**Background**

After a stroke, many people can't open or close one hand unaided, and therapists want them to train it daily at home. We need a powered rehabilitation glove set: a left and a right glove that close and open the fingers, a bedside unit that drives one glove at a time, and a wireless press control worn on the healthy hand's palm.

The maker builds home-care devices. It has plastics, textile, sheet-metal and electronics departments and a tool room, and regular suppliers of castings, turned parts, springs, rubber goods, motors and batteries.

**Goals**

- Move the hand from straight to a fist and back, in 4 to 8 s each way: 80, 95 and 60° at the joints of index, middle and ring finger, 80 and 95° at the little finger, 55 and 75° at the thumb.
- Give at least 0.1 N m at each joint while closing, also in the full fist, and 0.08 N m while opening. The drive never exceeds 0.25 N m.
- A helper can leave out any single digit.
- A helper can put the glove on a stiff hand within 2 minutes.
- Every finger is released if power fails.
- 1.5 hours of use on a charge.
- The force level can be read from 5 m.

**Constraints**

- 30,000 sets a year, at a factory cost below 45 USD a set.
- Fits a medium hand: 85 mm across the knuckles, 165 mm round the wrist.
- At most 200 g for a glove with its connection, and 800 g for the set.
- Bedside unit within 150 x 90 x 65 mm. Press control within 100 x 40 x 20 mm, without its strap.
- The connection between glove and unit stands a 50 N pull, and comes off by hand.
- The press control stands 130 N from the heel of a hand.
- Charges from a 5 V USB-C lead.

# The design

**A push that can only bend**

The hard case is the full fist. Whatever drives the finger still has to give 0.1 N m there, on joints whose exact places I don't know. A linkage on the back of the hand needs pivots in line with each wearer's knuckles. Cables need one pull to close and another to open, so ten for a hand, and they press the joints together. Both want about one motor a digit, which the cost target won't carry. Air fits better: one source feeds five digits, and each digit yields.

So I lay a bellows along the back of each digit, over a woven tape that hardly stretches. Pressure tries to lengthen the bellows, the tape forbids it, and the pair arches. Thrust and tape tension form a couple, so the moment is the same wherever the wearer's joint lies, and nothing pushes the glove off the finger. Vacuum reverses it.

The bellows' axis lies 14 mm over the tape, so the lever to the tape's middle is 14.25 mm. In a fist the little finger's folds have opened furthest: 175° (3.05 rad) x 14.25 / 16 folds = 2.7 mm each, if all share the bend alike. I estimate their spring at 3.7 N. The brief's 0.1 N m needs 7.0 N on that lever, so 10.7 N of thrust, or 119 mm² at 90 kPa. Folds of 17.5 mm outside and 10 mm at the root, with a 0.5 mm wall, have a mean inside diameter of 12.75 mm and 128 mm². That gives 11.5 N.

The bellows are soft PVC of Shore A 85, blow-moulded in one piece. Silicone would flex more easily, but it can't be blown from a parison like this and doesn't take the cement that joins PVC to ABS. The long fingers get seven groups of four folds, the little finger and thumb five, so two moulds serve both hands. The last group is moulded with a 45° arch over the fingertip.

**Holding a soft tube to cloth**

Between the groups run short bands, each with a sunk bead that keeps it round under vacuum, and a clip shuts each one against a saddle. The saddles are sewn through tape and cloth like buttons, with four holes 3.2 mm apart, or two in the last one, which also carries the cup for the tip. The acetal clip snaps over the band and hooks under its saddle. Its hooks point inward, so a pinch closes them further. At 26 clips a glove this is over 1.5 million a year, so the clip and the ordinary saddle both leave a plain two-plate mould.

Both ends of the bellows are bonded into ABS cups. The root cup stands on a fin in a foot 26 mm long. At the 100 kPa relief pressure the moment there is 12.8 N x 14.25 mm = 182 N mm. The two groups of stitches lie 15.5 mm apart, so one group takes about 12 N over four holes.

**Getting a clenched hand into it**

A full glove would have to be forced over curled fingers. I leave the palm open. Each digit goes into a fingertip pocket, each long finger also through a loop, and one strap crosses the palm and hooks on to the back. The orange backing is one die-cut piece of 2 mm foam rubber with a knitted face, over all five digits. A black panel with a loop face covers the back of the hand.

A fist lengthens the back of a finger by about 235° x 10 mm, or 40 mm. The long fingers' pockets are therefore 52 mm long: the finger slides about 20 mm deeper, and skin and panel must give the rest. Pockets and loops are stretched hot and sewn on by flat flanges. Panel, backing and strap are handed; every moulding fits both gloves.

**One pressure, five digits**

To leave out a digit I could give each one a solenoid valve. Five at 0.2 A would add 1 A to a mean draw of about 1.5 A, and the 3 Ah cell would then last only 3 / 2.5 = 1.2 h. Instead each digit has a quarter-turn hand valve in its hose. An acetal plug snaps into an LDPE body, whose 1° taper seat it fits tight. With cone and seat each held within ±0.05 mm, the fit runs from 0.06 to 0.26 mm on the diameter. I estimate 0.012 to 0.054 N m to turn it, at most 2.1 N on each end of the 25.5 mm lever. Some will feel stiff beside others; that's the price of a seal without a packing.

A valve that only shut would keep its digit softly held when the power fails. It could also push too hard if a curled finger were forced straight: 90 kPa in the fist would become 190 x 100 / 70 - 100 = 171 kPa, or 0.31 N m. So the plug has a flat on one side, 2.6 mm from its axis, which runs out at its lower end. With the lever across, the flat opens the digit's side to the room. The 2 mm bores part at 33° of turn and the flat reaches the digit's port at 31°, so a lever left halfway traps no air. While the valve is open, 1.9 mm of tight cone lies between bore and flat, more than the 1.4 mm that seals below the bore.

A welded ABS distributor on the back of the hand feeds the valves. At 1 bar its lid sees, out to the weld line, 50.7 x 6.7 mm x 0.1 MPa = 34 N.

**Air that lets go**

The source is a bought diaphragm pump: 4 L/min, +100 and -60 kPa. The five bellows hold about 70 mL straight and 100 mL in a fist, so a swing from full vacuum to 90 kPa takes some 100 x 1.9 - 70 x 0.4 = 160 mL of free air, or 2.4 s at free flow. The controller stretches this to a 6 s pressure ramp. Reversing the motor doesn't reverse the air, so two three-port solenoid valves change the pump over.

A third valve, open without current, joins the glove to the room. It also blows off at 100 kPa, which caps the moment at 0.18 N m.

Pump and cell lie side by side across about 60 mm of the unit. Foam round the motor keeps it off the shell. The hoses are silicone, 5 x 2.5 mm, bent no tighter than two diameters. The leads and the sensing hose have loops, so the upper shell lifts 75 mm with everything plugged in. The level shows as one digit 50 mm high under an acrylic lens, above three touch keys.

The glove's hose ends in a bayonet plug with an O-ring. The case wall takes the pull, not the air socket behind it. At 50 N each lug carries 25 N, about 1.15 mm out from the neck. On a section 3.8 x 1.6 mm that is 18 MPa, against about 40 where ABS yields, but without the notch effect of the lug's sharp root.

The palm control's key travels 1.1 mm and ends flush with its case, where its posts land on the circuit board. The board bridges the cell on two ribs 22 mm apart. At 130 N the moment is about 510 N mm; over some 40 mm of board width, 1.6 mm thick, that gives 30 MPa. FR4 stands several times that.

**Building and mending it**

Panel and backing are sewn together flat. Tapes, feet and the manifold base follow, then pockets and loops. Nothing rigid covers their side seams; round the tips the cloth must be bent away from the rigid soles above it, which is to be tried. Each bellows is squeezed short, sprung between its cups and bonded, and its clips go on. Valves, hoses and distributor are joined, the distributor is laid into the base, the cover is screwed down and the strap sewn on last. The pump unit opens with four screws. A burst bellows is bonded at both ends, so it means a new glove; whether the buyer takes that is still to be asked.

**Against the brief**

- Closing moment: 0.12 N m in a fist for the long fingers, 0.11 little finger, 0.13 thumb. These rest on the estimated fold spring and on an even bend. If the little finger's 95° stayed between two clips, four folds would open 1.66 x 14.25 / 4 = 5.9 mm, and their spring, growing with the square, would outdo the thrust. The spread must be worked out before release; if it is that local, the groups over the joints need more folds, and so more room between their clips. Moment and full fist are then to be tested.
- Opening: 7.7 N x 14.25 mm = 0.11 N m at -60 kPa; to be tested at the pump's real vacuum.
- Ceiling of 0.25 N m: met, 0.18 N m at relief pressure. A digit whose hand valve is shut is open to the room, so no air stays in it to push harder.
- 4 to 8 s: set to 6 s; to be tested, since the pump's flow falls near full pressure.
- Single digits left out: each has its valve, but its seal and turning force aren't shown. The thumb's lever lies under the strap and has to push it aside as it shuts; if it jams, the strap needs a cut-out there.
- Dressing in 2 minutes, and the fit on a medium hand: to be tested.
- Release without power: met. The third solenoid valve vents every digit whose hand valve is open, and the flat on the plug vents one whose hand valve is shut.
- 1.5 hours: 3 Ah / 1.5 A = 2 h at the mean draw I expect, and 3 / 1.8 = 1.7 h at a constant 1.8 A; to be tested. A 2.4 Ah cell of the same size is slightly cheaper, but at 1.8 A it would last only 1.3 h.
- Reading at 5 m: 50 mm there spans 34 arc minutes, over the 20 to 22 advised for easy reading; brightness is to be tested.
- Mass: 170 g a glove and 670 g the set by estimate; to be weighed.
- Unit: met, 132 x 80 x 57 mm on its feet, within 150 x 90 x 65. Palm control: met, 87 x 35 x 16 mm over its lugs, within 100 x 40 x 20.
- 50 N pull: not shown yet for the plug's lugs, whose root needs a radius and a sum that counts it. A quarter turn by hand frees them. The hose's bond in the plug and its grip at the manifold are to be tested.
- 130 N press: met in the middle of the key; at its edge, to be tested.
- USB-C charging: both cases have the opening; the sockets and chargers on the boards aren't drawn, nor are the radios of the wireless press control. All must be laid out, then tested.
- 30,000 a year: moulded plastics and die- or laser-cut cloth suit it. The time to sew on over 1.5 million saddles and fit their clips is to be worked out.
- 45 USD: not costed; parts and handwork must be priced before release. One pump for both gloves, hand valves and shared mouldings serve it.

So next:

1. Try the hand valve for leaks and turning force, also after long standing, since LDPE relaxes. The gloves aren't released before that.
2. Order the cell and time a session on it. The pump unit isn't released before that.

design.py (build123d, millimetres) builds the pieces and their assembly, and ends with product, the parts list, where each made piece names the folder of its shop programs. Its other words: bodies: what moves as one, the first standing still; joins: how the copies of a body hold; joints: a tree, each at 0 in the pose drawn; stops: copies that meet at the end of a range; followers: pushed along until they touch; cables: drawn only; order: each copy with the way it comes from, and how far; show: about six seconds of the product at work; stands: false if it is held, hung or bolted down; mounted: what a wall, door or bench holds; slings: cloth or cord fast to two bodies; bends: pressed aside as the other moves; limbs: a latch, tab or flap that bends as part of its piece; yearly: how many are made in a year; spec: the ratings, loads, sizes and flows of such a product; drives: what moves each axis; tools: tool points with their payload; tolerances: datums, sizes and fits that matter, by piece. Part 1 of 3:

FILE: design.py
"""Pneumatic rehabilitation gloves, left and right, with their pump unit and palm sensor."""

import math
from collections import defaultdict
from functools import cache

from build123d import *


DRAFT = 1.0

# ---- Finger actuator: Y runs along the finger from the root collar, Z stands on the tape that keeps it from stretching.
LENGTHS = {"Long": (20.6, 7), "Short": (19.0, 5)}  # from clip to clip, and the groups of folds
FOLD_D, VALLEY_D, BELLOWS_WALL = 17.5, 10.0, 0.5
FOLDS, CREST_RADIUS, ROOT_RADIUS = 4, 0.85, 0.4  # between two clips
ARCH, ARCH_RADIUS = 45, 19.0  # the last group of folds arches down over the fingertip
BAND_D, BEAD_D, BEAD_WIDTH, BEAD_FLANK = 12.0, 10.4, 2.0, 0.8  # with this sunk bead a band stays round in its clip to -85 kPa
CUP_DEPTH, CUP_WALL, TIP_RADIUS, GLUE_GAP = 7.5, 1.6, 2.2, 0.04  # both ends of a bellows are bonded into cups by their moulded outside
AXIS_HEIGHT = 14.0  # bellows axis over the tape
LIMITER_WIDTH, LIMITER_THICK, LIMITER_REAR = 12.0, 0.5, -12.5  # woven polyester, from under the root's foot to the tip anchor; it stretches by 1 % at 100 N
CLIP_WIDTH, CLIP_D, CLIP_BORE, CLIP_MOUTH = 8.0, 15.2, 12.1, 11.0
TOE_SPAN, TOE_UNDER, TOE_TOP = 20.0, 0.6, 2.4  # a clip's toes stand clear of the seams
FOOT_WIDTH, FOOT_HEIGHT, FOOT_WELL, FOOT_FLOOR = 11.9, 10.5, (8.0, 5.4), 1.6  # a saddle that fills the clip under the band
HOOK_WIDTH, HOOK_CATCH, HOOK_HEIGHT = 4.6, 0.7, 1.9  # the clip's hooks point inward, so that a pinch closes them
NEEDLE_HOLE, STITCH_SPAN = 1.2, 3.2  # all that is sewn on suits one button sewer
BUTTON_HOLES = [(x * STITCH_SPAN / 2, y * STITCH_SPAN / 2) for x in (-1, 1) for y in (-1, 1)]
ROOT_HEEL, ROOT_TOE, ROOT_PLATE, ROOT_SPINE = -19.0, 7.0, (14.0, 2.0), (6.0, 4.2)  # the root's foot; width and height of its plate and spine
ROOT_STITCHES = [(x, y + k * STITCH_SPAN) for x in (-4.8, 4.8) for y in (-15.5, 0.0) for k in (0, 1)]
FIN_REAR, FIN_FRONT, FIN_THICK, FIN_CLEAR = -13.5, 2.6, 2.8, 0.8  # the root collar's fin is bonded into that spine, and its gate stays clear of the tape
SOLE_FRONT, SOLE_THICK, SOLE_HAUNCH, NOSE_RADIUS = 15.0, 2.5, (8.4, 4.4), 3.0  # the tip anchor, from the last clip; where its haunch ends, and its height
NEEDLE_SLOT, HEEL_CHAMFER = 2.8, 1.2  # its two needle holes lean with its cup, and are so long that the needle passes upright; the chamfer takes its gate

# ---- Air fittings, for hose 6 x 3.5 on the glove and 5 x 2.5 in the pump unit; each hose grips its shank with more than twice the air's pressure.
HOSE, PUMP_HOSE = (6.0, 3.5), (5.0, 2.5)
BARB, PUMP_BARB = (4.2, 4.7, 2.0), (3.2, 3.6, 1.4)  # shank, crest, bore
BARB_LENGTH, HOSE_GRIP = 6.0, 5.5
VALVE_D, VALVE_BORE, VALVE_BELOW, VALVE_ABOVE = 10.2, 7.0, 4.5, 5.5
HUB_D, HUB_THICK, LEVER_LENGTH, LEVER_WIDTH = 11.6, 3.0, 25.5, 3.8
HUB_DISH = (7.0, 0.7)  # across and deep
STEM_POCKET, STEM_WEB = (4.2, 2.2), 1.4  # the plug is cored from both sides over its sealing land
VALVE_REACH = VALVE_D / 2 + BARB_LENGTH - 0.4
VALVE_TURN = 90  # from open to shut
VALVE_GRIP, VALVE_LAND, VALVE_RELIEF = 0.08, 2.4, 0.2  # the greased cone is so much tight a side, up to so far from the port; it turns at about 0.033 N m
VALVE_BAND = 0.05  # cone and seat each hold their diameter within so much either way, so that any plug seals in any body
VALVE_FLAT = (2.6, 1.2)  # from the plug's axis, and its upper end over the bore's middle; it opens a digit to the room as its feed shuts
VALVE_LUG, VALVE_NOTCH = 40, 2.4  # degrees of the lug under the lever, and depth of the notch that stops it
VALVE_LIP, VALVE_CATCH = (3.05, 1.0), 0.32  # radius and height of the lip that the plug's bead snaps under
VALVE_ROLL = 11  # the fingers' valves lean toward the thumb, so that their shut levers lap; the thumb's leans back under the strap
PLUG_STEM, PLUG_STEM_LENGTH, PLUG_GRIP, PLUG_GRIP_LENGTH = 6.4, 10.5, 9.6, 12.0
PLUG_NECK, PLUG_WINGS, WING_THICK, HOSE_STOP = 7.4, 14.0, 2.0, 2.0  # the wings lie level when it is locked
BAYONET_D, BAYONET_WIDTH, BAYONET_THICK, PLUG_PLAY = 11.6, 3.8, 1.6, 0.2  # a quarter turn locks the plug behind the wall
DETENT_D, DETENT_DEPTH, DETENT_ARM, DETENT_X, DETENT_SWING = 1.8, 0.35, (2.0, 3.0), 6.4, 3  # two arms click into the lugs' tips and hold about 0.07 N m
HOSE_CLAMP = 5.3  # the manifold grips the hoses at the wrist
RING_BORE, RING_CORD, RING_AT = 4.0, 1.5, 7.0  # O-ring 4 x 1.5, squeezed by a fifth

# ---- Left glove, as it is cut flat: X toward the thumb, Y along the middle finger, origin on the back of the hand, by that finger's root.
CLOTH, LINING = 2.0, 1.0  # foam rubber with a knitted face; on the palm side its bare rubber grips the finger
STRIP_WIDTH, THUMB_WIDTH, TIP_OVER, TIP_CORNER = 26.0, 30.0, 15.4, 8.0  # the backing ends so far past the last clip, short of the tip's cup
THUMB_PEAK = (-17.0, 12.0, 4.0)  # on the index's side the thumb's cloth runs out in a rounded peak, so far past its end, and widens from there into the web
HOOK_TAPE = (16.0, 20.0, 1.5)
ALLOWANCE, FLANGE, FLANGE_RADIUS = 4.0, 4.8, 0.6  # pockets and loops turn out in a flat flange, which is stitched so far from its edge
POCKETS = {"Finger": (52.0, 17.5), "Little": (34.0, 16.0), "Thumb": (38.0, 17.0)}  # length and depth; they stretch round the finger
LOOP, LOOP_AT = (16.0, 20.5), 74.0  # the same, and its front edge along a long finger
SIDE_AT, SIDE_HEADING = (-33.0, -54.0), -3.5  # the little finger's side of the hand
THENAR_AT, THENAR_HEADING, THENAR_FOLD, THENAR_RADIUS = (30.5, -11.0), 24.5, 58, 11.0  # where the cloth rolls over to the thumb
THENAR_REAR, THUMB_FLAP_FRONT = -56.0, 70.0  # along that fold; and the y that the thumb's cloth stays behind
SEAM = [(-36.0, 15.0), (-9.0, 20.5), (16.0, 17.0), (39.0, 11.0)]  # between hand panel and backing
SIDE_SEAM = 26.0  # along the little finger and the thumb, where they leave the hand panel
WEBS = {"little": (-39.6, 36.0, 1.5), "ring": 50.0, "index": (17.0, 37.0, 1.5), "thumb": (40.5, 9.0, 6.5)}  # where the edges of two digits meet, and the radius there
STITCH_PITCH, STITCH_WIDTH, THREAD, HEM = 2.4, 3.0, 0.4, 1.0  # the backing is top-stitched at HEM from its edge
# Root collar, splay toward the thumb, bellows, pocket, and for each joint its group of folds and its range, which is that of a fist.
FINGER = dict(length="Long", pocket="Finger", joints={"MCP": (2, 80), "PIP": (4, 95), "DIP": (6, 60)})
DIGITS = {
    "little": dict(root=(-47.0, -3.0), splay=-11, length="Short", pocket="Little", joints={"MCP": (2, 80), "PIP": (4, 95)}),
    "ring": dict(root=(-24.5, -6.5), splay=0, **FINGER),
    "middle": dict(root=(2.5, 2.0), splay=0, **FINGER),
    "index": dict(root=(25.0, -8.5), splay=11, **FINGER),
    "thumb": dict(root=(39.0, -28.5), splay=42.5, length="Short", pocket="Thumb", joints={"MCP": (2, 55), "IP": (4, 75)}),
}
JOINT_HEIGHT = 4.6  # the hinges lie at the underside of the folds that flex; torques are worked out about the tape
TONGUE = (17.0, -16.0)  # the hand panel ends under the manifold
STRAP_REAR, STRAP_FRONT, STRAP_DEPTH, STRAP_OUT = -53.0, -28.5, 33.0, 25.0  # along and across the thumb's fold
STRAP_CREST, STRAP_SLOPE, STRAP_RADIUS, STRAP_HEEL, TAB_LENGTH = 11.5, 42, 6.0, 23.0, 18.0
TAB_PATCH = (6.0, 13.5)  # the middle of its hook tape, along and across the tab
STRAP_END_REAR, STRAP_END_FRONT, STRAP_END_OUT = 16.0, 40.0, 19.0  # its sewn end, along and across the little finger's side

MANIFOLD_AT, MANIFOLD_HEADING = (-21.8, -69.5), 11.5
MANIFOLD_RIM = [(0, 20), (14, 19.4), (26, 17), (32, 9), (32.5, -2), (27, -13), (15, -20), (0, -22)]  # half of 66 x 42
MANIFOLD_SPLIT, MANIFOLD_TOP, MANIFOLD_WALL = 11.0, 20.0, 1.8
BASE_ROWS = [(0, 4.0), (2.5, 1.7), (6, 0.4), (MANIFOLD_SPLIT, 0)]  # height, inset from the rim
COVER_ROWS = [(MANIFOLD_SPLIT, 0), (14.5, 0.5), (18, 2.6), (MANIFOLD_TOP, 6.5)]
OVAL_RIM = [(0, 10), (11, 9.4), (17.5, 7), (18.8, 1), (16, -5.5), (9, -9), (0, -10)]  # half of 38 x 20
OVAL_THICK = 0.5
OUTLETS, INLETS = (-22.5, -7.5, 7.5, 22.5), (-4.0, 4.0)
COLLAR_D, COLLAR_FRONT, COLLAR_REAR = 9.4, (19.6, 21.4, 21.4, 19.6), -23.5
CHAMBER, CHAMBER_WALL, LID_THICK = (52.0, 8.0, 7.6), 1.3, 1.1  # the distributor
DIRECTOR, DIRECTOR_ANGLE = 0.3, 80  # height and angle of the lid's energy director, which melts into the rim in the ultrasonic weld
MANIFOLD_SCREWS, MANIFOLD_SEAT, DRIVER_HOLE, CHAMBER_RIBS = [(-11.4, -10.5), (11.4, -10.5)], 7.6, 4.6, (-15.0, 15.0)
MANIFOLD_BUTTONS = [(side * x, y) for side in (-1, 1) for x, y in ((4.0, 10.5), (8.5, 0.0), (4.0, -12.0))]  # where its floor is sewn to the hand panel
THUMB_VALVE_AIM = (15.0, -58.0, -8.5)  # across and along the thumb's fold, and height
THUMB_LOOP = [(-16, -132, 6), (5.5, -124, 1), (18, -95, -4)]

# ---- Screws for plastics, 2.2 mm.
SCREW_D, PILOT, SCREW_CLEAR, SCREW_WELL, BOSS_D = 2.2, 1.65, 2.5, 5.0, 4.6
SHORT_SCREW, LONG_SCREW = 6.5, 9.5

# ---- Pump unit, 132 x 80 x 55: origin in the middle of its underside, Y toward the air port.
CASE_HEIGHT, CASE_SPLIT, CASE_WALL = 55.0, 14.0, 2.2
# Side profiles, from the middle over the rounded bevel to the flat flank: x and the y of both ends, and the slope of the skin there;
# then for each shell the height from the seam, and the corner (along, up) at the key end and at the port end.
CASE_ROWS = [(0, -65, 67, 0), (28, -60.4, 60.8, 10), (30.5, -59.3, 59.4, 22), (32.5, -57.7, 57.9, 42), (35, -54.8, 55.3, 52), (37.5, -51.3, 51.3, 58), (38.9, -48.8, 47.4, 82), (40, -44.5, 40.5, 84)]
TOP_ROWS = [(41, (21, 30), (14, 31)), (41, (20, 30), (15, 31)), (41, (20, 30), (15, 31)), (39.9, (19.5, 29), (15, 30)), (36.7, (17.5, 26.5), (14, 27)), (33, (15, 23), (13, 23)), (30.4, (13, 20.5), (11.5, 20)), (26.5, (11, 18), (10, 17))]
CASE_ROOF = [3.6, 3.6, 3.6, 3.2, 2.0, 1.2, 0.5, 0.0]  # how far the room's ceiling lies under the upper shell's skin at each profile; it is thick under the lens
TRAY_ROWS = [(high, (corner, corner), (corner, corner)) for high, corner in ((14, 11), (14, 11), (13.5, 10.8), (12.3, 10), (9.9, 8.2), (7.0, 5.8), (5.0, 4.1), (1.8, 1.4))]
LIP_HEIGHT, RIB = 1.6, 1.3
CASE_SCREWS = [(x, y) for y in (54.5, -54.5) for x in (-16.0, 16.0)]
TOWER_D, TOWER_TOP, EAR_WIDTH, EAR_THICK = 7.8, 31.8, 6.6, 1.6
FEET = [(x, y) for x in (-24.0, 24.0) for y in (-40.0, 44.0)]  # clear of the vents
FOOT_D, FOOT_THICK = 8.0, 2.0
VENTS = [(x, 33.0) for x in (-29.0, -25.5, -22.0, 18.0, 21.5, 25.0)]
LENS_WIDTH, LENS_LENGTH, LENS_Y, LENS_CROWN, LENS_CORNER = 60.0, 95.0, 5.0, 6.0, 14.0
LENS_THICK, FILM, DIFFUSER = 1.5, 0.25, 0.5
NOTCH_WIDTH, NOTCH_FLOOR, NOTCH_BOTTOM, NOTCH_WALL = 16.0, 60.4, 23.5, 1.8
SOCKET_Z, SOCKET_D, SOCKET_BORE, SOCKET_MOUTH, SOCKET_CROSS = 31.0, 10.0, 6.75, 56.6, 47.5
GALLERY_D, GALLERY_HALF, SENSING_X = 4.4, 12.0, 9.2  # the socket's cross passage
USB_HOLE = (12.6, 6.8)  # takes the grip of a USB-C plug
BOARD_TOP, BOARD_THICK = 46.0, 1.6
BOARD_HALF, BOARD_REAR, BOARD_FRONT, TONGUE_HALF, TONGUE_END = 32.0, -36.0, 42.0, 7.5, 57.0
BOARD_SCREWS = [(x, y) for x in (-28.5, 28.5) for y in (-22.0, 28.0)]
DIGIT_Y, DIGIT_WIDTH, DIGIT_HEIGHT, SEGMENT, SEGMENT_GAP = 15.0, 30.0, 50.0, 6.2, 1.8
SYMBOLS = [(-20.6, 34.0 - 10.7 * k) for k in range(4)]
BARS, BAR = [(20.2, 33.4 - 3.5 * k) for k in range(4)], (4.0, 2.0)
KEYS, KEY_SIZE = [(x, -27.0) for x in (-17.0, 0.0, 17.0)], 7.0
GRID_HALF, GRID_REAR, GRID_FRONT, GRID_WALL = 25.2, -34.5, 41.6, 1.2
SPRING_D, SPRING_WIRE, SPRING_LEG, SPRING_KNEE, SPRING_HOLE = 10.0, 0.4, 2.6, 0.6, 0.7  # a leg of each key's spring is soldered through the board
LENS_SEAT, LENS_PLAY, GRID_PLAY = CASE_HEIGHT - LENS_THICK - FILM - DIFFUSER, 0.25, 0.2
SPRING_PRELOAD = 0.45  # the springs are drawn free, so much longer than their room under the lens
SPRING_LENGTH, GRID_HEIGHT = LENS_SEAT - BOARD_TOP + SPRING_PRELOAD, LENS_SEAT - BOARD_TOP - GRID_PLAY
# The inside of the pump unit
PUMP_AT, MOTOR_D, MOTOR_LENGTH, HEAD_D, HEAD_LENGTH, PORT_OFFSET = (-14.5, -46.0, 18.0), 24.4, 31.0, 27.0, 20.0, 6.8
TERMINAL_OFFSET = 8.5
SLEEVE_THICK, SLEEVE_WIDTH, PUMP_RIBS = 3.0, 27.0, (-42.0, -21.0)
SLEEVE_SQUEEZE, KEEPER_Y = 0.8, -38.2  # two ribs of the upper shell keep pump and cell down in a fall
CELL_AT, CELL_D, CELL_LENGTH, CELL_RIBS = (22.0, -47.0, 13.0), 18.6, 68.0, (-41.0, -14.0, 13.0)
SOLENOID, SOLENOID_LENGTH, SOLENOID_X, SOLENOID_Y = 14.0, 29.0, 0.5, (25.5, 41.2)
VENT_VALVE, VENT_FRONT, VENT_RIBS = (13.0, 20.0, 14.0), 31.5, (12.8, 17.6)
GAUGE_AT, GAUGE, GAUGE_PORT = (24.5, 36.5), (7.0, 7.0, 3.6), (3.0, 10.0)  # the pressure sensor, under the board
TAPE = (18.0, 12.0, 2.0)
PH = dict(pitch=2.0, ends=5.9, depth=5.0, height=6.6, mated=8.6)  # JST PH, 2 A
XH = dict(pitch=2.5, ends=4.9, depth=5.75, height=7.0, mated=9.8)  # JST XH, 3 A
HEADERS = {"pump": (-1.5, -15.5, 2, XH), "cell": (8.5, -15.5, 3, XH),  # x, y, ways, series
           "pressure": (5.0, -5.0, 2, PH), "vacuum": (5.0, 6.0, 2, PH), "vent": (5.0, -29.0, 2, PH)}

# ---- Palm sensor: origin in the middle of its underside.
SENSOR, SENSOR_CORNER, SENSOR_SPLIT, SENSOR_WALL = (72.0, 35.0, 15.0), 8.0, 7.5, 1.6
PANEL, PANEL_CORNER, PANEL_PROUD, PANEL_PLAY, PANEL_WALL = (56.0, 20.0), 4.5, 1.1, 0.25, 1.7
DOT_D, KEY_TRAVEL, KEY_FLANGE, FLANGE_THICK = 2.0, 1.1, 1.5, 1.2
PANEL_STOPS = [(i * x, j * y) for x, y in ((22.0, 8.0), (7.5, 3.3)) for i in (-1, 1) for j in (-1, 1)]
STOP_FOOT, STOP_FOOT_Y, STOP_RELIEF = (5.6, 1.8), 9.2, 0.4  # the posts by the switch stop the key; the feet at its corners are short, so that a rocked key still trips
LUG_BAR, LUG_THICK, LUG_ARM = 42.0, 3.2, 2.8
BAND_WIDTH, BAND_THICK, BAND_DROP, BAND_RADIUS = 18.0, 1.0, 24.0, 10.0
SENSOR_SCREWS, SENSOR_SEAT = [(-31.6, 0.0), (31.6, 0.0)], 3.3
SENSOR_BOARD, SENSOR_BOARD_Z = (68.2, 31.0, 1.6), 6.3  # it bridges the cell and stops the key
SENSOR_PORT, SENSOR_PORT_Z, SHUT_OFF = (13.6, 6.8), 9.5, 4  # takes the grip of a USB-C plug; its sides lean by so many degrees from the seam
SWITCH, SWITCH_HEIGHT, BUTTON_D = (6.5, 6.0, 3.1), 5.0, 3.0
SWITCH_PRELOAD = 0.3  # it trips at 1.0; the key takes it to 1.4, and its rubber stem gives the rest
CELL_PADS = [(15.0, y) for y in (-3.0, 0.0, 3.0)]  # plus, thermistor, minus
POUCH, POUCH_PAD, POUCH_TAPE = (31.5, 20.0, 4.0), (25.0, 16.0), 0.1  # the thin tape leaves the cell room to swell
POUCH_X, POUCH_Y, LEG_RELIEF = -6.0, 2.5, (12.0, 2.0)  # the cell lies beside the charging socket's legs, and a rib is notched for them

GLOVE_AT, GLOVE_PITCH, GLOVE_ROLL, GLOVE_TURN = (-137.0, -1.0, 102.0), 20, 17, 3.5
UNIT_AT, SENSOR_AT, SENSOR_TURN = (-141.0, 248.0), (-4.0, -54.0), 8
HOSE_SIDE, HOSE_NEAR, HOSE_FAR, HOSE_BEND = 255.0, -152.0, 395.0, 100.0


# ======================================================================== shared features
def rounded(points, plane=Plane.XY):
    """A sketch through corners (x, y) or (x, y, radius)."""
    with BuildSketch(plane) as shape:
        Polygon(*[p[:2] for p in points], align=None)
        for radius in sorted({p[2] for p in points if len(p) > 2}):
            corners = shape.vertices()
            fillet([min(corners, key=lambda v: math.dist((v.X, v.Y), p[:2])) for p in points if len(p) > 2 and p[2] == radius], radius)
    return shape.sketch


def turned(points, axis=Axis.Y):
    """A solid of revolution about Y or Z from corners (radius, along) or (radius, along, fillet)."""
    with BuildPart() as solid:
        revolve(rounded(points, Plane.XY if axis == Axis.Y else Plane.XZ), axis)
    return solid.part


def post(at, d, tip, root, draft=0.7 * DRAFT):
    """A round boss or core pin, d across at the height tip and drafted toward the height root."""
    grown = d / 2 + abs(root - tip) * math.tan(math.radians(draft))
    return Pos(*at) * turned([(0, tip), (d / 2, tip), (grown, root), (0, root)], Axis.Z)


def rib(at, size, tip, root, draft=0.7 * DRAFT):
    """A drafted rib with that size at the height tip."""
    with BuildPart() as solid:
        grown = 2 * abs(root - tip) * math.tan(math.radians(draft))
        for z, more in ((tip, 0), (root, grown)):
            with BuildSketch(Plane.XY.offset(z)), Locations(at):
                Rectangle(size[0] + more, size[1] + more)
        loft()
    return solid.part


def barb(size, sunk=0.0):
    """A hose barb along +Y, still without its bore; it begins sunk into what carries it."""
    shank, crest, _ = size
    return turned([(0, -sunk), (shank / 2, -sunk), (shank / 2, BARB_LENGTH - 2.4), (crest / 2, BARB_LENGTH - 2.2), (shank / 2 - 0.05, BARB_LENGTH), (0, BARB_LENGTH)])


def rod(d, start, end):
    """A cylinder along Y."""
    return turned([(0, start), (d / 2, start), (d / 2, end), (0, end)])


def smooth(half, z=0.0, inset=0.0):
    """A sketch that is symmetric about Y, through the points of its right half, drawn in by inset."""
    wide, long = max(x for x, _ in half), (half[0][1] - half[-1][1]) / 2
    right = [(x * (1 - inset / wide), y * (1 - inset / long)) for x, y in half]
    with BuildSketch(Plane.XY.offset(z)) as shape:
        with BuildLine():
            Spline(*right[::-1], *[(-x, y) for x, y in right[1:-1]], periodic=True)
        make_face()
    return shape.sketch


def slab(sketch, thick):
    """A flat cut piece, centred on its sketch."""
    with BuildPart() as piece:
        extrude(sketch, thick / 2, both=True)
    return piece.part


def hose(points, size, radius, held=HOSE_GRIP):
    """A hose along straight runs between points, bent with that radius or with the largest that fits, but never under two diameters.
    Its first end is held straight for so far."""
    points = [Vector(p) for p in points]
    runs = [b - a for a, b in zip(points, points[1:])]
    turns = [0, *[math.tan(math.radians(a.get_angle(b)) / 2) for a, b in zip(runs, runs[1:])], 0]
    fits = [0.99 * (run.length - held * (k == 0) - HOSE_GRIP * (k == len(runs) - 1)) / (turns[k] + turns[k + 1] or 1) for k, run in enumerate(runs)]
    with BuildPart() as piece:
        with BuildLine() as path:
            last = points[0]
            for k, (corner, a, b) in enumerate(zip(points[1:], runs, runs[1:])):
                bend = min(radius, fits[k], fits[k + 1])
                assert bend >= 2 * size[0], f"a hose of {size[0]:g} kinks at radius {bend:.1f}"
                back = bend * turns[k + 1]
                Line(last, corner - a.normalized() * back)
                last = corner + b.normalized() * back
                TangentArc(corner - a.normalized() * back, last, tangent=a.normalized())
            Line(last, points[-1])
        with BuildSketch(Plane(points[0], z_dir=points[1] - points[0])):
            Circle(size[0] / 2)
            Circle(size[1] / 2, mode=Mode.SUBTRACT)
        sweep(path=path.wire())
    return piece.part


def spot(frame, *point):
    """Where a point of a frame lies."""
    return (frame * Pos(*point)).position


def flat(frame, *point):
    return tuple(spot(frame, *point))[:2]


def way(frame, *direction):
    return spot(frame, *direction) - frame.position


def aimed(origin, along, up=(0, 0, 1)):
    """A frame whose Y runs along a direction."""
    along = Vector(along).normalized()
    across = along.cross(Vector(up)).normalized()
    return Plane(origin, across, across.cross(along)).location


def other_hand(frame):
    """The frame of the right glove that answers to one of the left glove."""
    o, x, z = frame.position, way(frame, 1, 0, 0), way(frame, 0, 0, 1)
    return Plane((-o.X, o.Y, o.Z), (x.X, -x.Y, -x.Z), (-z.X, z.Y, z.Z)).location


def facets(thick, wing):
    """The frames of a wing of cloth: at its edge, and after each fold. X points outward and Y along the edge."""
    a, b, steps = wing
    frames, run = [aimed(a, Vector(b) - Vector(a))], 0
    for angle, radius, length in steps:
        centre = radius if angle > 0 else -thick - radius
        frames.append(frames[-1] * Pos(run, 0, centre) * Rot(0, -angle, 0) * Pos(0, 0, -centre))
        run = 0 if isinstance(length, list) else length
    return frames


def cloth(thick, base, wings):
    """Cloth that is cut flat and lies as it is worn. base: the outline that stays flat, its face at z = 0.
    A wing (a, b, steps) leaves it at the edge a to b; a step is a fold (degrees up, inner radius) and then a length, or an outline."""
    with BuildPart() as piece:
        extrude(rounded(base), thick, dir=(0, 0, -1))
        for wing in wings:
            width = math.dist(*wing[:2])
            for frame, (angle, radius, length) in zip(facets(thick, wing)[1:], wing[2]):
                centre = radius if angle > 0 else -thick - radius
                edge = rounded([(0, -thick), (width, -thick), (width, 0), (0, 0)], Plane(frame * Plane.YZ.location))
                revolve(edge, Axis(spot(frame, 0, 0, centre), way(frame, 0, math.copysign(1, angle), 0)), abs(angle))
                shape = length if isinstance(length, list) else [(length, 0), (length, width)]
                extrude(rounded([(0, 0), *shape, (0, width)], Plane(frame)), thick, dir=way(frame, 0, 0, -1))
    return piece.part


def mirrored(left):
    with BuildPart() as piece:
        add(left)
        mirror(about=Plane.YZ, mode=Mode.REPLACE)
    return piece.part


# ======================================================================== the glove's cloth
THENAR = Pos(*THENAR_AT) * Rot(0, 0, -THENAR_HEADING)
SIDE = Pos(*SIDE_AT) * Rot(0, 0, -SIDE_HEADING)
MANIFOLD = Pos(*MANIFOLD_AT) * Rot(0, 0, -MANIFOLD_HEADING)
ROLL, ROLL_WIDTH = THENAR * Pos(0, THENAR_REAR), math.radians(THENAR_FOLD) * (THENAR_RADIUS + CLOTH / 2)  # the rear end of the line where it begins
EDGE, THUMB_EDGE, REACH = STRIP_WIDTH / 2, THUMB_WIDTH / 2, 300.0


def rolled(out):
    """The move from the flat on to the hand, for cloth that lies so far past the beginning of the roll."""
    share, centre = min(out / ROLL_WIDTH, 1), ROLL * Pos(0, 0, -CLOTH - THENAR_RADIUS)
    return centre * Rot(0, THENAR_FOLD * share, 0) * Pos(-share * ROLL_WIDTH, 0) * centre.inverse()


def worn(frame):
    """Where a frame on the flat cloth lies when the glove is worn."""
    across, along = flat(ROLL.inverse(), *frame.position)
    return rolled(across) * frame if across > 0 and along > 0 else frame


def past_roll(out):
    """All of the flat that lies farther than that from the beginning of the roll."""
    return ROLL * rounded([(out, 0), (REACH, 0), (REACH, REACH), (out, REACH)])


def draped(outline):
    """Cloth that is cut flat to that outline and lies over the back of the hand, its face at z = 0."""
    pattern, sections = rounded(outline), []
    for out in (ROLL_WIDTH * k / 20 for k in range(21)):
        cut = (ROLL.inverse() * pattern & Edge.make_line((out, 0), (out, REACH))).bounding_box()
        sections.append(rolled(out) * ROLL * rounded([(cut.min.Y, -CLOTH), (cut.max.Y, -CLOTH), (cut.max.Y, 0), (cut.min.Y, 0)], Plane.YZ.offset(out)))
    with BuildPart() as piece:
        extrude(pattern - past_roll(0), CLOTH, dir=(0, 0, -1))
        loft(sections)
        extrude(rolled(ROLL_WIDTH) * (pattern & past_roll(ROLL_WIDTH)), CLOTH, dir=way(rolled(ROLL_WIDTH), 0, 0, -1))
    return piece.part


ON_CLOTH = {name: Pos(*digit["root"]) * Rot(0, 0, -digit["splay"]) for name, digit in DIGITS.items()}
ROOT = {name: worn(frame) * Pos(0, 0, LIMITER_THICK) for name, frame in ON_CLOTH.items()}


def on(name, across, along, *radius):
    """A corner on a digit, in the flat."""
    return (*flat(ON_CLOTH[name], across, along), *radius)


def last_clip(length):
    pitch, groups = LENGTHS[length]
    return (groups - 1) * pitch


def cloth_tip(name):
    end, (across, past, radius) = last_clip(DIGITS[name]["length"]) + TIP_OVER, THUMB_PEAK
    if name == "thumb":
        return [on(name, across, end + past, radius), on(name, -CLIP_D / 2, end, radius), on(name, THUMB_EDGE, end, TIP_CORNER)]
    return [on(name, side * EDGE, end, TIP_CORNER) for side in (-1, 1)]


FULL_SEAM = [on("little", -EDGE, SIDE_SEAM), *SEAM, on("thumb", THUMB_EDGE, SIDE_SEAM)]
SLIT = [DIGITS["ring"]["root"][0] + EDGE, DIGITS["middle"]["root"][0] - EDGE]  # between ring finger and middle finger
BACKING = [FULL_SEAM[0], *cloth_tip("little"), WEBS["little"], *cloth_tip("ring"), *[(x, WEBS["ring"], 0.45) for x in SLIT], *cloth_tip("middle"), WEBS["index"],
           *cloth_tip("index"), WEBS["thumb"], *cloth_tip("thumb"), *FULL_SEAM[:0:-1]][::-1]
# The panel's outer face is loop cloth, which the strap's tab hooks on to.
HAND_PANEL = [*FULL_SEAM, on("thumb", THUMB_EDGE - 3, ROOT_HEEL - 4, 10), (*flat(THENAR, 0, THENAR_REAR + 2), 12), (*flat(MANIFOLD, *TONGUE), 6), (*flat(MANIFOLD, -TONGUE[0], TONGUE[1]), 4),
              (*flat(MANIFOLD, -TONGUE[0], 4), 4), (*flat(SIDE, 5, 2), 1.5), (*flat(SIDE, -18, 2), 6), (*flat(SIDE, -20, 21), 12)][::-1]
PANEL_HOLES = [flat(MANIFOLD, *at) for at in MANIFOLD_SCREWS]  # a driver reaches the manifold's screws


def strap_cut():
    """The strap crosses the palm, rises over the thumb's valve and hooks on to the back of the hand."""
    slope, width = math.radians(STRAP_SLOPE), STRAP_FRONT - STRAP_REAR
    rise = STRAP_DEPTH - STRAP_HEEL + STRAP_CREST - STRAP_RADIUS
    fall = (STRAP_CREST - HOOK_TAPE[2] - (2 * STRAP_RADIUS + CLOTH) * (1 - math.cos(slope))) / math.sin(slope)
    tab = [(TAB_LENGTH - 6, 0, 6), (TAB_LENGTH, 9, 8), (TAB_LENGTH, width, 8)]
    thumb = (flat(THENAR, STRAP_OUT - STRAP_HEEL, STRAP_REAR), flat(THENAR, STRAP_OUT - STRAP_HEEL, STRAP_FRONT),
             [(90, STRAP_HEEL, rise), (90 + STRAP_SLOPE, STRAP_RADIUS, fall), (-STRAP_SLOPE, STRAP_RADIUS, tab)])
    # The sewn end lies against the underside of the cloth, under the little finger's root.
    x, lap = STRAP_HEEL / 2 - STRAP_END_OUT, 3.0
    side = (flat(SIDE, x, STRAP_END_FRONT), flat(SIDE, x, STRAP_END_REAR), [(90, STRAP_HEEL / 2, STRAP_DEPTH - 2 * CLOTH - STRAP_HEEL / 2 - lap), (90, lap, 10.0)])
    return CLOTH, [*side[:2], (*flat(SIDE, x + 12, STRAP_END_REAR), 20), *thumb[:2], (*flat(SIDE, x + 20, STRAP_END_FRONT), 30)], [thumb, side]


STRAP = strap_cut()
TAB = Pos(0, 0, -STRAP_DEPTH) * facets(CLOTH, STRAP[2][0])[-1]


@cache
def make_left_hand_panel():
    with BuildPart() as panel:
        add(draped(HAND_PANEL))
        with Locations(*[(*at, -CLOTH / 2) for at in PANEL_HOLES]):
            Cylinder(DRIVER_HOLE / 2, 2 * CLOTH, mode=Mode.SUBTRACT)
    return panel.part


def make_right_hand_panel():
    return mirrored(make_left_hand_panel())


@cache
def make_left_backing():
    """One piece over all five digits and the webs between them."""
    return draped(BACKING)


def make_right_backing():
    return mirrored(make_left_backing())


@cache
def make_left_strap():
    return cloth(*STRAP)


def make_right_strap():
    return mirrored(make_left_strap())


def pad_outline(long, wide):
    return [(x * long / 2, y * wide / 2, 1.0) for x, y in ((-1, -1), (1, -1), (1, 1), (-1, 1))]


def tape(long, wide, thick):
    return slab(rounded(pad_outline(long, wide)), thick)


def make_limiter(length):
    """The tape that keeps an actuator from stretching: it lies on the cloth, and every foot is sewn through both."""
    with BuildPart() as limiter:
        with Locations((0, LIMITER_REAR, -LIMITER_THICK)):
            Box(LIMITER_WIDTH, last_clip(length) + SOLE_FRONT - LIMITER_REAR, LIMITER_THICK, align=(Align.CENTER, Align.MIN, Align.MIN))
    return limiter.part


def make_hook_tape():
    return tape(*HOOK_TAPE)


def stall_side(depth, edge, inset):
    """Half the arch of a loop or pocket, from its crown to the edge of its flange; inset is 0 outside and LINING inside."""
    r, foot = edge - FLANGE - inset, LINING - inset
    return [(0, depth - inset), (r, depth - inset, r - 0.5), (r, foot, FLANGE_RADIUS + inset), (edge, foot)]


def stall(half, length, closed):
    """Half a section, drawn out to both sides along -Y; if closed, it turns round the fingertip at y = 0."""
    with BuildPart() as piece:
        extrude(rounded(half, Plane.XZ), length, dir=(0, -1, 0))
        if closed:
            revolve(rounded(half, Plane.XZ), Axis.Z, 90)
        mirror(about=Plane.YZ)
    return piece.part


def finger_stall(size, edge, closed=False):
    """A loop, or a pocket whose length counts from its outer tip."""
    length, depth = size
    return stall(stall_side(depth, edge, 0) + stall_side(depth, edge, LINING)[::-1], length - closed * (edge - FLANGE), closed)


def make_finger_loop():
    return finger_stall(LOOP, EDGE)


def make_finger_pocket():
    return finger_stall(POCKETS["Finger"], EDGE, closed=True)


def make_little_pocket():
    return finger_stall(POCKETS["Little"], EDGE, closed=True)


def make_thumb_pocket():
    return finger_stall(POCKETS["Thumb"], THUMB_EDGE, closed=True)


@cache
def make_left_zigzag():
    """The seam between hand panel and backing, half sunk in the cloth."""
    run = Wire.make_polygon([Vector(p) for p in FULL_SEAM], close=False)
    count = round(run.length / STITCH_PITCH * 2)
    with BuildPart() as seam:
        for k in range(1, count):
            heading = run.position_at(min(k + 3, count) / count) - run.position_at(max(k - 3, 0) / count)
            with BuildSketch(worn(aimed(run.position_at(k / count), heading) * Pos(STITCH_WIDTH / 2 * (-1) ** k, 0)) * Plane.XZ.location):
                Rectangle(2.4 * THREAD, THREAD)
        loft(ruled=True)
    return seam.part


def make_right_zigzag():
    return mirrored(make_left_zigzag())


def make_box_stitch():
    """Holds the hook tape under the strap's tab."""
    with BuildSketch() as square:
        RectangleRounded(14, 15, 1.2)
        RectangleRounded(14 - 2 * THREAD, 15 - 2 * THREAD, 1.2 - THREAD, mode=Mode.SUBTRACT)
    return slab(square.sketch, THREAD)


# ======================================================================== actuators
CUP_FLOOR = CUP_DEPTH - CLIP_WIDTH / 2  # from the middle of a cup
CUP_END = CUP_FLOOR + CUP_WALL


def fold_group(pitch, start, inset):
    """The corners (radius, along, fillet) of the folds that follow the clip at start: of the outside, or of the skin so far inside it."""
    band, step = BAND_D / 2 - inset, (pitch - CLIP_WIDTH) / FOLDS
    rise = (FOLD_D - VALLEY_D) / 2 - CREST_RADIUS - ROOT_RADIUS
    flank = math.atan2(step / 2, rise) - math.asin((CREST_RADIUS + ROOT_RADIUS) / math.hypot(rise, step / 2))
    crest, root = CREST_RADIUS - inset, ROOT_RADIUS + inset
    apex, valley = FOLD_D / 2 - CREST_RADIUS + crest / math.sin(flank), VALLEY_D / 2 + ROOT_RADIUS - root / math.sin(flank)
    foot, crests = (apex - band) * math.tan(flank), [start + CLIP_WIDTH / 2 + (k + 0.5) * step for k in range(FOLDS)]
    folds = [corner for y in crests for corner in ((apex, y, crest), (valley, y + step / 2, root))]
    return [(band, crests[0] - foot, root), *folds[:-1], (band, crests[-1] + foot, root)]


def bead(at, inset):
    """The same of the bead in the band under a clip."""
    floor = BEAD_WIDTH / 2 + inset * math.tan(math.atan2((BAND_D - BEAD_D) / 2, BEAD_FLANK) / 2)
    half = [(BEAD_D / 2 - inset, floor, ROOT_RADIUS + inset), (BAND_D / 2 - inset, floor + BEAD_FLANK, CREST_RADIUS - inset)]
    return [(r, at + side * y, radius) for side in (-1, 1) for r, y, radius in half[::side]]


def arched(share):
    """The frame on the bellows' axis at that share of the arch, from the last clip."""
    return Pos(0, CLIP_WIDTH / 2, -ARCH_RADIUS) * Rot(-ARCH * share, 0, 0) * Pos(0, 0, ARCH_RADIUS)


TIP_CUP = arched(1) * Pos(0, CLIP_WIDTH / 2)


def bellows_body(length, inset, neck=CUP_FLOOR):
    """The outside of a bellows, or with inset the room in it: straight up to the last clip, then arched, and closed at the tip."""
    (pitch, groups), last, half = LENGTHS[length], last_clip(length), CLIP_WIDTH / 2
    band, begin, end = BAND_D / 2 - inset, half - 1, pitch + CUP_FLOOR - inset
    straight = [corner for k in range(groups - 1) for corner in (*fold_group(pitch, k * pitch, inset), *bead((k + 1) * pitch, inset))]
    tip = rounded([(0, begin), (band, begin), *fold_group(pitch, 0, inset), (band, end, TIP_RADIUS - inset), (0, end)])
    rings = [(Pos(0, begin), band)]
    for arc in tip.edges().filter_by(GeomType.CIRCLE).sort_by(lambda edge: edge.arc_center.Y):
        share = min(max((arc.arc_center.Y - half) / (pitch - CLIP_WIDTH), 0), 1)
        rings += [(arched(share) * Pos(0, p.Y - half - share * (pitch - CLIP_WIDTH)), p.X) for p in sorted(arc.positions([k / 4 for k in range(5)]), key=lambda p: p.Y)]
    with BuildPart() as body:
        for frame, radius in rings:
            with BuildSketch(Pos(0, last) * frame * Plane.XZ.location):
                Circle(radius)
        loft(ruled=True)
        add(turned([(0, -neck), (band, -neck), *straight, (band, last + begin), (0, last + begin)]))
    return body.part


def bellows(length):
    with BuildPart() as tube:
        add(bellows_body(length, 0))
        add(bellows_body(length, BELLOWS_WALL), mode=Mode.SUBTRACT)
    return tube.part


def make_long_bellows():
    return bellows("Long")


def make_short_bellows():
    return bellows("Short")


def needle_holes(places, low, high):
    return [post(at, NEEDLE_HOLE, high + 0.3, low - 0.3, 0) for at in places]


HOOK_TIP = FOOT_WIDTH / 2 - HOOK_CATCH


def foot_reliefs():
    """The room for the clip's hooks, under the foot's flanks."""
    return [rib((x * (HOOK_TIP + 0.9), 0), (2.0, HOOK_WIDTH + 0.3), HOOK_HEIGHT + 0.05, -1) for x in (-1, 1)]


def band_seat():
    return Pos(0, 0, AXIS_HEIGHT) * rod(CLIP_BORE, -CLIP_WIDTH, 0.6 * CLIP_WIDTH)


def make_clip_foot():
    """Sewn through tape and backing like a button. The band lies in its saddle, and the clip's legs lie against its flanks."""
    with BuildPart() as foot:
        with BuildSketch():
            RectangleRounded(FOOT_WIDTH, CLIP_WIDTH, 0.8)
        extrude(amount=FOOT_HEIGHT, taper=0.6 * DRAFT)
        add([band_seat(), rib((0, 0), FOOT_WELL, FOOT_FLOOR, FOOT_HEIGHT + 1), *foot_reliefs(), *needle_holes(BUTTON_HOLES, 0, FOOT_FLOOR)], mode=Mode.SUBTRACT)
    return foot.part


def make_clip():
    """Snaps over a band of the bellows from above and hooks under both flanks of its foot, which shuts the band in all round."""
    bore, outer, toe = CLIP_BORE / 2, CLIP_D / 2, TOE_SPAN / 2
    leg = [(bore, 0.05), (outer, 0.05), (outer + 0.6, TOE_UNDER), (toe, TOE_UNDER), (toe, TOE_TOP - 0.4, 0.6), (outer, TOE_TOP, 1.0), (outer, AXIS_HEIGHT),
           (CLIP_MOUTH / 2, AXIS_HEIGHT), (CLIP_MOUTH / 2, FOOT_HEIGHT + 0.7), (bore, FOOT_HEIGHT + 0.1)]
    hook = [(bore + 0.1, 0.2), (bore + 0.5, 0.2), (bore + 0.5, HOOK_HEIGHT), (HOOK_TIP, HOOK_HEIGHT), (HOOK_TIP, HOOK_HEIGHT - 0.4)]
    lowered = lambda points, side: [(side * x, z - AXIS_HEIGHT, *radius) for x, z, *radius in points][::side]
    with BuildPart() as clip:
        with BuildSketch(Plane.XZ):
            Circle(outer)
            Rectangle(CLIP_D, CLIP_D, align=(Align.CENTER, Align.MAX), mode=Mode.SUBTRACT)
            add([rounded(lowered(leg, side)) for side in (-1, 1)])
            Circle(bore, mode=Mode.SUBTRACT)
        extrude(amount=CLIP_WIDTH / 2, both=True, taper=DRAFT * 0.6)
        for side in (-1, 1):
            extrude(rounded(lowered(hook, side), Plane.XZ), HOOK_WIDTH / 2, both=True, taper=DRAFT * 0.6)
    return clip.part


def cup_bore(side, corner):
    """The seat of a bellows' end; its mouth has a lead-in, and looks along -Y or, with side -1, along +Y."""
    bore, mouth = BAND_D / 2 + GLUE_GAP, -CLIP_WIDTH / 2
    return turned([(r, side * y, *radius) for r, y, *radius in [(0, mouth - 0.1), (bore + 0.5, mouth - 0.1), (bore + 0.07, mouth + 0.6), (bore, CUP_FLOOR + GLUE_GAP, corner), (0, CUP_FLOOR + GLUE_GAP)]])


ANCHOR_CUP = Pos(0, 0, AXIS_HEIGHT) * TIP_CUP


def anchor_cuts():
    """The channel between the anchor's cheeks and its needle holes, all open along the axis of the cup."""
    back, rear, front = way(ANCHOR_CUP, 0, -3 * FOOT_HEIGHT, 0), -CLIP_WIDTH, spot(ANCHOR_CUP, 0, -CLIP_WIDTH / 2, -CLIP_D / 2).Y - 1
    with BuildPart() as channel:
        for shift, wider in ((Vector(), 0), (back, 2 * back.length * math.tan(math.radians(DRAFT)))):
            with BuildSketch(Plane(Vector(0, (rear + front) / 2, SOLE_THICK - 0.1) + shift)):
                Rectangle(FOOT_WELL[0] - 0.4 + wider, front - rear)
        loft()
    with BuildPart() as holes:
        with BuildSketch(Plane((0, 0, SOLE_THICK / 2), (1, 0, 0), back)), GridLocations(STITCH_SPAN, 0, 2, 1):
            SlotOverall(NEEDLE_SLOT, NEEDLE_HOLE, rotation=90)
        extrude(amount=1.5 * SOLE_THICK, both=True)
    return [channel.part, *holes.solids()]


def make_tip_anchor():
    """The last clip's foot, with a sole that runs on under the arch and carries the tilted cup for the bellows' tip beyond the end of the cloth."""
    half, lip = CLIP_WIDTH / 2, spot(ANCHOR_CUP, 0, -CLIP_WIDTH / 2, -BAND_D / 2)
    side = [(HEEL_CHAMFER - half, 0), (SOLE_FRONT, 0), (SOLE_FRONT, lip.Z), (lip.Y + 0.1, lip.Z), (lip.Y + 0.1 + SOLE_THICK - lip.Z, SOLE_THICK),
            (SOLE_HAUNCH[0], SOLE_THICK, 4.0), (half, SOLE_HAUNCH[1], 0.8), (half, FOOT_HEIGHT), (-half, FOOT_HEIGHT), (-half, HEEL_CHAMFER)]
    with BuildPart() as anchor:
        extrude(rounded(side, Plane.YZ), FOOT_WIDTH / 2 - 0.05, both=True, taper=0.6 * DRAFT)
        add([band_seat(), *foot_reliefs(), *anchor_cuts()], mode=Mode.SUBTRACT)
        with Locations(ANCHOR_CUP):
            add(turned([(0, -half), (CLIP_D / 2, 0.1 - half), (CLIP_D / 2, CUP_END - 0.1, NOSE_RADIUS), (0, CUP_END)]))
            add(cup_bore(1, TIP_RADIUS), mode=Mode.SUBTRACT)
    return anchor.part


def make_root_connector():
    """The collar at the root: a cup for the bellows' neck and a hose barb, on a fin that is bonded into the root foot."""
    r, mouth, floor = CLIP_D / 2, CLIP_WIDTH / 2, FIN_CLEAR - AXIS_HEIGHT
    fin = [(FIN_REAR, floor, 0.6), (FIN_FRONT, floor, 0.6), (FIN_FRONT, -r - 0.9, 1.0), (mouth - 0.3, 0.3 - r), (0.2 - CUP_END, 4.2 - r), (-CUP_END - 0.4, 1.8 - r, 3.0),
           (FIN_REAR, ROOT_SPINE[1] - AXIS_HEIGHT, 1.0)]
    with BuildPart() as connector:
        add(turned([(0, -CUP_END - 0.1), (r, -CUP_END + 0.05, 1.0), (r, mouth - 0.15), (0, mouth)]))
        with Locations(Location((0, -CUP_END, 0), (0, 0, 180))):
            add(barb(BARB, 0.5))
        extrude(rounded(fin, Plane.YZ), FIN_THICK / 2, both=True)
        add([cup_bore(-1, 0.2), rod(BARB[2], -CUP_END - BARB_LENGTH, 0)], mode=Mode.SUBTRACT)
    return connector.part


def make_root_foot():
    """Sewn through the hand panel at heel and toe, and at the toe through the tape too; it spreads the root's moment over the back of the hand."""
    with BuildPart() as foot:
        with BuildSketch(), Locations((0, (ROOT_HEEL + ROOT_TOE) / 2)):
            RectangleRounded(ROOT_PLATE[0], ROOT_TOE - ROOT_HEEL, 3.5)
        extrude(amount=ROOT_PLATE[1], taper=DRAFT)
        with BuildSketch(), Locations((0, (FIN_REAR + FIN_FRONT) / 2)):
            RectangleRounded(ROOT_SPINE[0], FIN_FRONT - FIN_REAR + ROOT_SPINE[0] - FIN_THICK, 1.6)
        extrude(amount=ROOT_SPINE[1], taper=DRAFT)
        add(rib((0, (FIN_REAR + FIN_FRONT) / 2), (FIN_THICK + GLUE_GAP, FIN_FRONT - FIN_REAR + GLUE_GAP), -0.1, ROOT_SPINE[1] + 1), mode=Mode.SUBTRACT)
        add(needle_holes(ROOT_STITCHES, 0, ROOT_PLATE[1]), mode=Mode.SUBTRACT)
    return foot.part


# ======================================================================== hand valves
def valve_taper(z):
    """The radius of the plug's seat."""
    return VALVE_BORE / 2 + z * math.tan(math.radians(DRAFT))


def sector(inner, outer, first, last, z):
    """A stretch of a ring about Z, between two angles."""
    with BuildSketch(Plane.XY.offset(z)) as shape:
        Circle(outer)
        Circle(inner, mode=Mode.SUBTRACT)
        Polygon((0, 0), *[(4 * outer * math.cos(math.radians(a)), 4 * outer * math.sin(math.radians(a))) for a in (first, (first + last) / 2, last)], align=None, mode=Mode.INTERSECT)
    return shape.sketch


SEAT_END = VALVE_LIP[1] - VALVE_BELOW

def make_valve_body():
    """A stopcock of polyethylene, whose taper seat grips the plug; the notch in its rim stops the plug at open and at shut."""
    r, lean = VALVE_D / 2, math.tan(math.radians(DRAFT))
    with BuildPart() as body:
        add(turned([(0, -VALVE_BELOW), (r - VALVE_BELOW * lean, -VALVE_BELOW), (r, 0), (r - VALVE_ABOVE * lean, VALVE_ABOVE), (0, VALVE_ABOVE)], Axis.Z))
        with PolarLocations(0, 2), Locations((0, VALVE_REACH - BARB_LENGTH)):
            add(barb(BARB, 1.0))
        add(turned([(0, -VALVE_BELOW), (VALVE_LIP[0], -VALVE_BELOW), (VALVE_LIP[0], SEAT_END - 0.5), (valve_taper(SEAT_END), SEAT_END),
                    (valve_taper(VALVE_LAND), VALVE_LAND), (valve_taper(VALVE_LAND) + VALVE_RELIEF, VALVE_LAND + 0.6), (valve_taper(VALVE_ABOVE) + VALVE_RELIEF, VALVE_ABOVE), (0, VALVE_ABOVE)], Axis.Z), mode=Mode.SUBTRACT)
        extrude(sector(1, VALVE_D, -VALVE_LUG / 2, VALVE_TURN + VALVE_LUG / 2, VALVE_ABOVE), -VALVE_NOTCH, mode=Mode.SUBTRACT)
        add(rod(BARB[2], -VALVE_REACH, VALVE_REACH), mode=Mode.SUBTRACT)
    return body.part


PLUG_UNDER, PLUG_CATCH, PLUG_CONE_END = VALVE_ABOVE + 0.1, -VALVE_BELOW - 0.1, -VALVE_LAND


def stem_pocket(length):
    """On the side of +Y."""
    with BuildPart() as pocket:
        with BuildSketch(Plane.XZ.offset(-STEM_WEB / 2)), Locations((0, VALVE_LAND + 0.3 + STEM_POCKET[1] / 2)):
            RectangleRounded(*STEM_POCKET, 0.5)
        extrude(amount=-length)
    return pocket.part


def make_valve_plug():
    """Open with the lever along the hose, and shut across it, where its flat lets the digit's air out. Its bead is smaller than its cone, which so comes out of the mould without a seam."""
    neck, bead = VALVE_LIP[0] - 0.1, VALVE_LIP[0] + VALVE_CATCH
    with BuildPart() as plug:
        for z, inset in ((0, 0), (HUB_THICK - 0.6, 0.08), (HUB_THICK, 0.5)):
            with BuildSketch(Plane.XY.offset(PLUG_UNDER + z)) as lever:
                Circle(HUB_D / 2 - inset)
                SlotOverall(LEVER_LENGTH - 2 * inset, LEVER_WIDTH - 2 * inset, rotation=90)
                fillet(lever.vertices().filter_by(lambda v: 3 < abs(v.Y) < HUB_D / 2), 3 + inset)
        loft(ruled=True)
        add(turned([(0, PLUG_UNDER), *[(valve_taper(z) + VALVE_GRIP, z) for z in (PLUG_UNDER, PLUG_CONE_END)], (neck, SEAT_END - 0.3), (neck, PLUG_CATCH),
                    (bead, PLUG_CATCH), (bead, PLUG_CATCH - 0.3), (neck - 0.1, PLUG_CATCH - 1.4), (0, PLUG_CATCH - 1.4)], Axis.Z))
        extrude(sector(3, VALVE_D / 2 - 0.1, -VALVE_LUG / 2, VALVE_LUG / 2, PLUG_UNDER), -VALVE_NOTCH)
        with Locations((0, 0, PLUG_UNDER + HUB_THICK)):
            add(turned([(0, -HUB_DISH[1]), (HUB_DISH[0] / 2 - 1, -HUB_DISH[1], 1.5), (HUB_DISH[0] / 2, 0), (0, 0)], Axis.Z), mode=Mode.SUBTRACT)
        add(post((0, 0), 3.4, -BARB[2] / 2 - 1.1, PLUG_CATCH - 1.4, DRAFT), mode=Mode.SUBTRACT)
        add(rib((VALVE_FLAT[0] + VALVE_BORE / 2, 0), (VALVE_BORE, VALVE_BORE), VALVE_FLAT[1], PLUG_CATCH - 2), mode=Mode.SUBTRACT)  # runs out below, so that the cone still draws
        add(rod(BARB[2], -VALVE_D / 2, VALVE_D / 2), mode=Mode.SUBTRACT)
        with PolarLocations(0, 2):
            add(stem_pocket(VALVE_D / 2), mode=Mode.SUBTRACT)
    return plug.part


# ======================================================================== manifold
CHAMBER_FLOOR = MANIFOLD_SPLIT - CHAMBER[2] / 2
CHAMBER_TOP = MANIFOLD_SPLIT + CHAMBER[2] / 2
PORT_TIP = CHAMBER[1] / 2 + BARB_LENGTH


def manifold_hull(rows, wall=0.0):
    """One half of the manifold; with wall, the room in it, which runs past the seam."""
    far = max(rows, key=lambda row: abs(row[0] - MANIFOLD_SPLIT))[0]
    depth = abs(far - MANIFOLD_SPLIT)
    past = 2.0 if wall else 0.0
    level = lambda z: MANIFOLD_SPLIT + math.copysign(1, far - MANIFOLD_SPLIT) * (abs(z - MANIFOLD_SPLIT) / depth * (depth - wall + past) - past)
    with BuildPart() as hull:
        loft([smooth(MANIFOLD_RIM, level(z), inset * (0.85 if wall else 1) + wall) for z, inset in rows])
    return hull.part


def hose_ways():
    return [Pos(x, 0, MANIFOLD_SPLIT) * rod(*size) for places, size in ((OUTLETS, (HOSE[0] + 0.2, 8, 30)), (INLETS, (HOSE_CLAMP, -30, -12))) for x in places]


def manifold_half(rows, side):
    """The shell with its hose collars, before bosses and ribs."""
    with BuildPart() as half:
        with BuildSketch(Plane.XZ.offset(-12)) as collars:
            with Locations(*[(x, MANIFOLD_SPLIT) for x in OUTLETS]):
                Circle(COLLAR_D / 2)
        for face, end in zip(collars.faces().sort_by(Axis.X), COLLAR_FRONT):
            extrude(Plane.XZ.offset(-12) * face, end - 12, dir=(0, 1, 0))
        with BuildSketch(Plane.XZ.offset(15)):
            with Locations((0, MANIFOLD_SPLIT)):
                SlotCenterToCenter(INLETS[1] - INLETS[0], COLLAR_D)
        extrude(amount=-COLLAR_REAR - 15)
        split(bisect_by=Plane.XY.offset(MANIFOLD_SPLIT), keep=Keep.TOP if side > 0 else Keep.BOTTOM)
        for x, y, wide in [(x, end + 1.9, COLLAR_D + 1) for x, end in zip(OUTLETS, COLLAR_FRONT)] + [(0, COLLAR_REAR - 1.9, 2 * COLLAR_D + 2)]:  # draft on their ends
            add(rib((x, y), (wide, 4), MANIFOLD_SPLIT, MANIFOLD_SPLIT + side * COLLAR_D), mode=Mode.SUBTRACT)
        add(manifold_hull(rows))
        add(manifold_hull(rows, MANIFOLD_WALL), mode=Mode.SUBTRACT)
        add(hose_ways(), mode=Mode.SUBTRACT)
    return half.part


def make_manifold_base():
    floor = MANIFOLD_WALL - 0.3
    with BuildPart() as base:
        add(manifold_half(BASE_ROWS, -1))
        for x in CHAMBER_RIBS:  # saddles for the distributor
            add(rib((x, 0), (RIB, CHAMBER[1] + 3.8), CHAMBER_FLOOR + 2, floor))
            add(rib((x, 0), (4, CHAMBER[1] + 0.3), CHAMBER_FLOOR, CHAMBER_FLOOR + 3), mode=Mode.SUBTRACT)
        for x in (-1, 1):
            add(rib((x * (CHAMBER[0] / 2 + 0.9), 0), (RIB, 4), CHAMBER_FLOOR + 2, floor))
        for at in MANIFOLD_SCREWS:
            add(post(at, TOWER_D - 0.4, MANIFOLD_SPLIT, floor))
            add(post(at, SCREW_WELL, MANIFOLD_SEAT, -1), mode=Mode.SUBTRACT)
            add(post(at, SCREW_CLEAR, MANIFOLD_SPLIT, 0, 0), mode=Mode.SUBTRACT)
        with Locations(*MANIFOLD_BUTTONS):
            add(needle_holes(BUTTON_HOLES, 0, MANIFOLD_WALL + 0.5), mode=Mode.SUBTRACT)
    return base.part


def make_manifold_cover():
    roof = MANIFOLD_TOP - MANIFOLD_WALL + 0.3
    with BuildPart() as cover:
        add(manifold_half(COVER_ROWS, 1))
        for x in CHAMBER_RIBS:
            add(rib((x, 0), (RIB - 0.2, CHAMBER[1] - 2), CHAMBER_TOP + DIRECTOR + LID_THICK + 0.1, roof))
        for at in MANIFOLD_SCREWS:
            add(post(at, BOSS_D, MANIFOLD_SPLIT, roof))
            add(post(at, PILOT, MANIFOLD_SEAT + LONG_SCREW + 0.8, MANIFOLD_SPLIT), mode=Mode.SUBTRACT)
        extrude(smooth(OVAL_RIM, MANIFOLD_TOP - OVAL_THICK, -0.2), 1, dir=(0, 0, 1), mode=Mode.SUBTRACT)
    return cover.part


def make_oval_plate():
    return slab(smooth(OVAL_RIM), OVAL_THICK)


def make_distributor():
    """One inlet and five outlets; the hose and the thumb's loop change places for the other hand."""
    long, wide, high = CHAMBER
    with BuildPart() as chamber:
        with BuildSketch():
            RectangleRounded(long, wide, 1.6)
        extrude(amount=high / 2, both=True, taper=DRAFT)
        fillet(chamber.faces().sort_by(Axis.Z)[0].edges(), CHAMBER_WALL + 0.1)
        for turn, places in ((0, OUTLETS), (180, INLETS)):
            with Locations(Rot(0, 0, turn)), Locations(*[(x, wide / 2) for x in places]):
                add(barb(BARB, 0.6))
                add(rod(BARB[2], -2, BARB_LENGTH), mode=Mode.SUBTRACT)
        with BuildSketch(Plane.XY.offset(high / 2)):
            RectangleRounded(long - 2 * CHAMBER_WALL, wide - 2 * CHAMBER_WALL, 0.9)
        extrude(amount=CHAMBER_WALL - high, taper=DRAFT, mode=Mode.SUBTRACT)
        fillet(chamber.faces().filter_by(Plane.XY).sort_by(Axis.Z)[1].edges(), CHAMBER_WALL / 2)
    return chamber.part


def make_distributor_lid():
    long, wide, _ = CHAMBER
    with BuildPart() as lid:
        with BuildSketch():
            RectangleRounded(long - 0.2, wide - 0.2, 1.5)
        extrude(amount=LID_THICK, taper=DRAFT)
        with BuildSketch():  # the tongue that locates it for the weld
            RectangleRounded(long - 2 * CHAMBER_WALL - 0.25, wide - 2 * CHAMBER_WALL - 0.25, 0.9)
        extrude(amount=-0.7, taper=10)
        with BuildSketch():  # the energy director, all round on the middle of the rim
            for out, mode in ((DIRECTOR, Mode.ADD), (-DIRECTOR, Mode.SUBTRACT)):
                RectangleRounded(long - CHAMBER_WALL + 2 * out, wide - CHAMBER_WALL + 2 * out, 1.25 + out, mode=mode)
        extrude(amount=-DIRECTOR, taper=DIRECTOR_ANGLE / 2)
    return lid.part


LUG_BACK = -NOTCH_WALL - 2 * PLUG_PLAY - BAYONET_THICK
DETENT_AT = BAYONET_D / 2 - DETENT_DEPTH + DETENT_D / 2
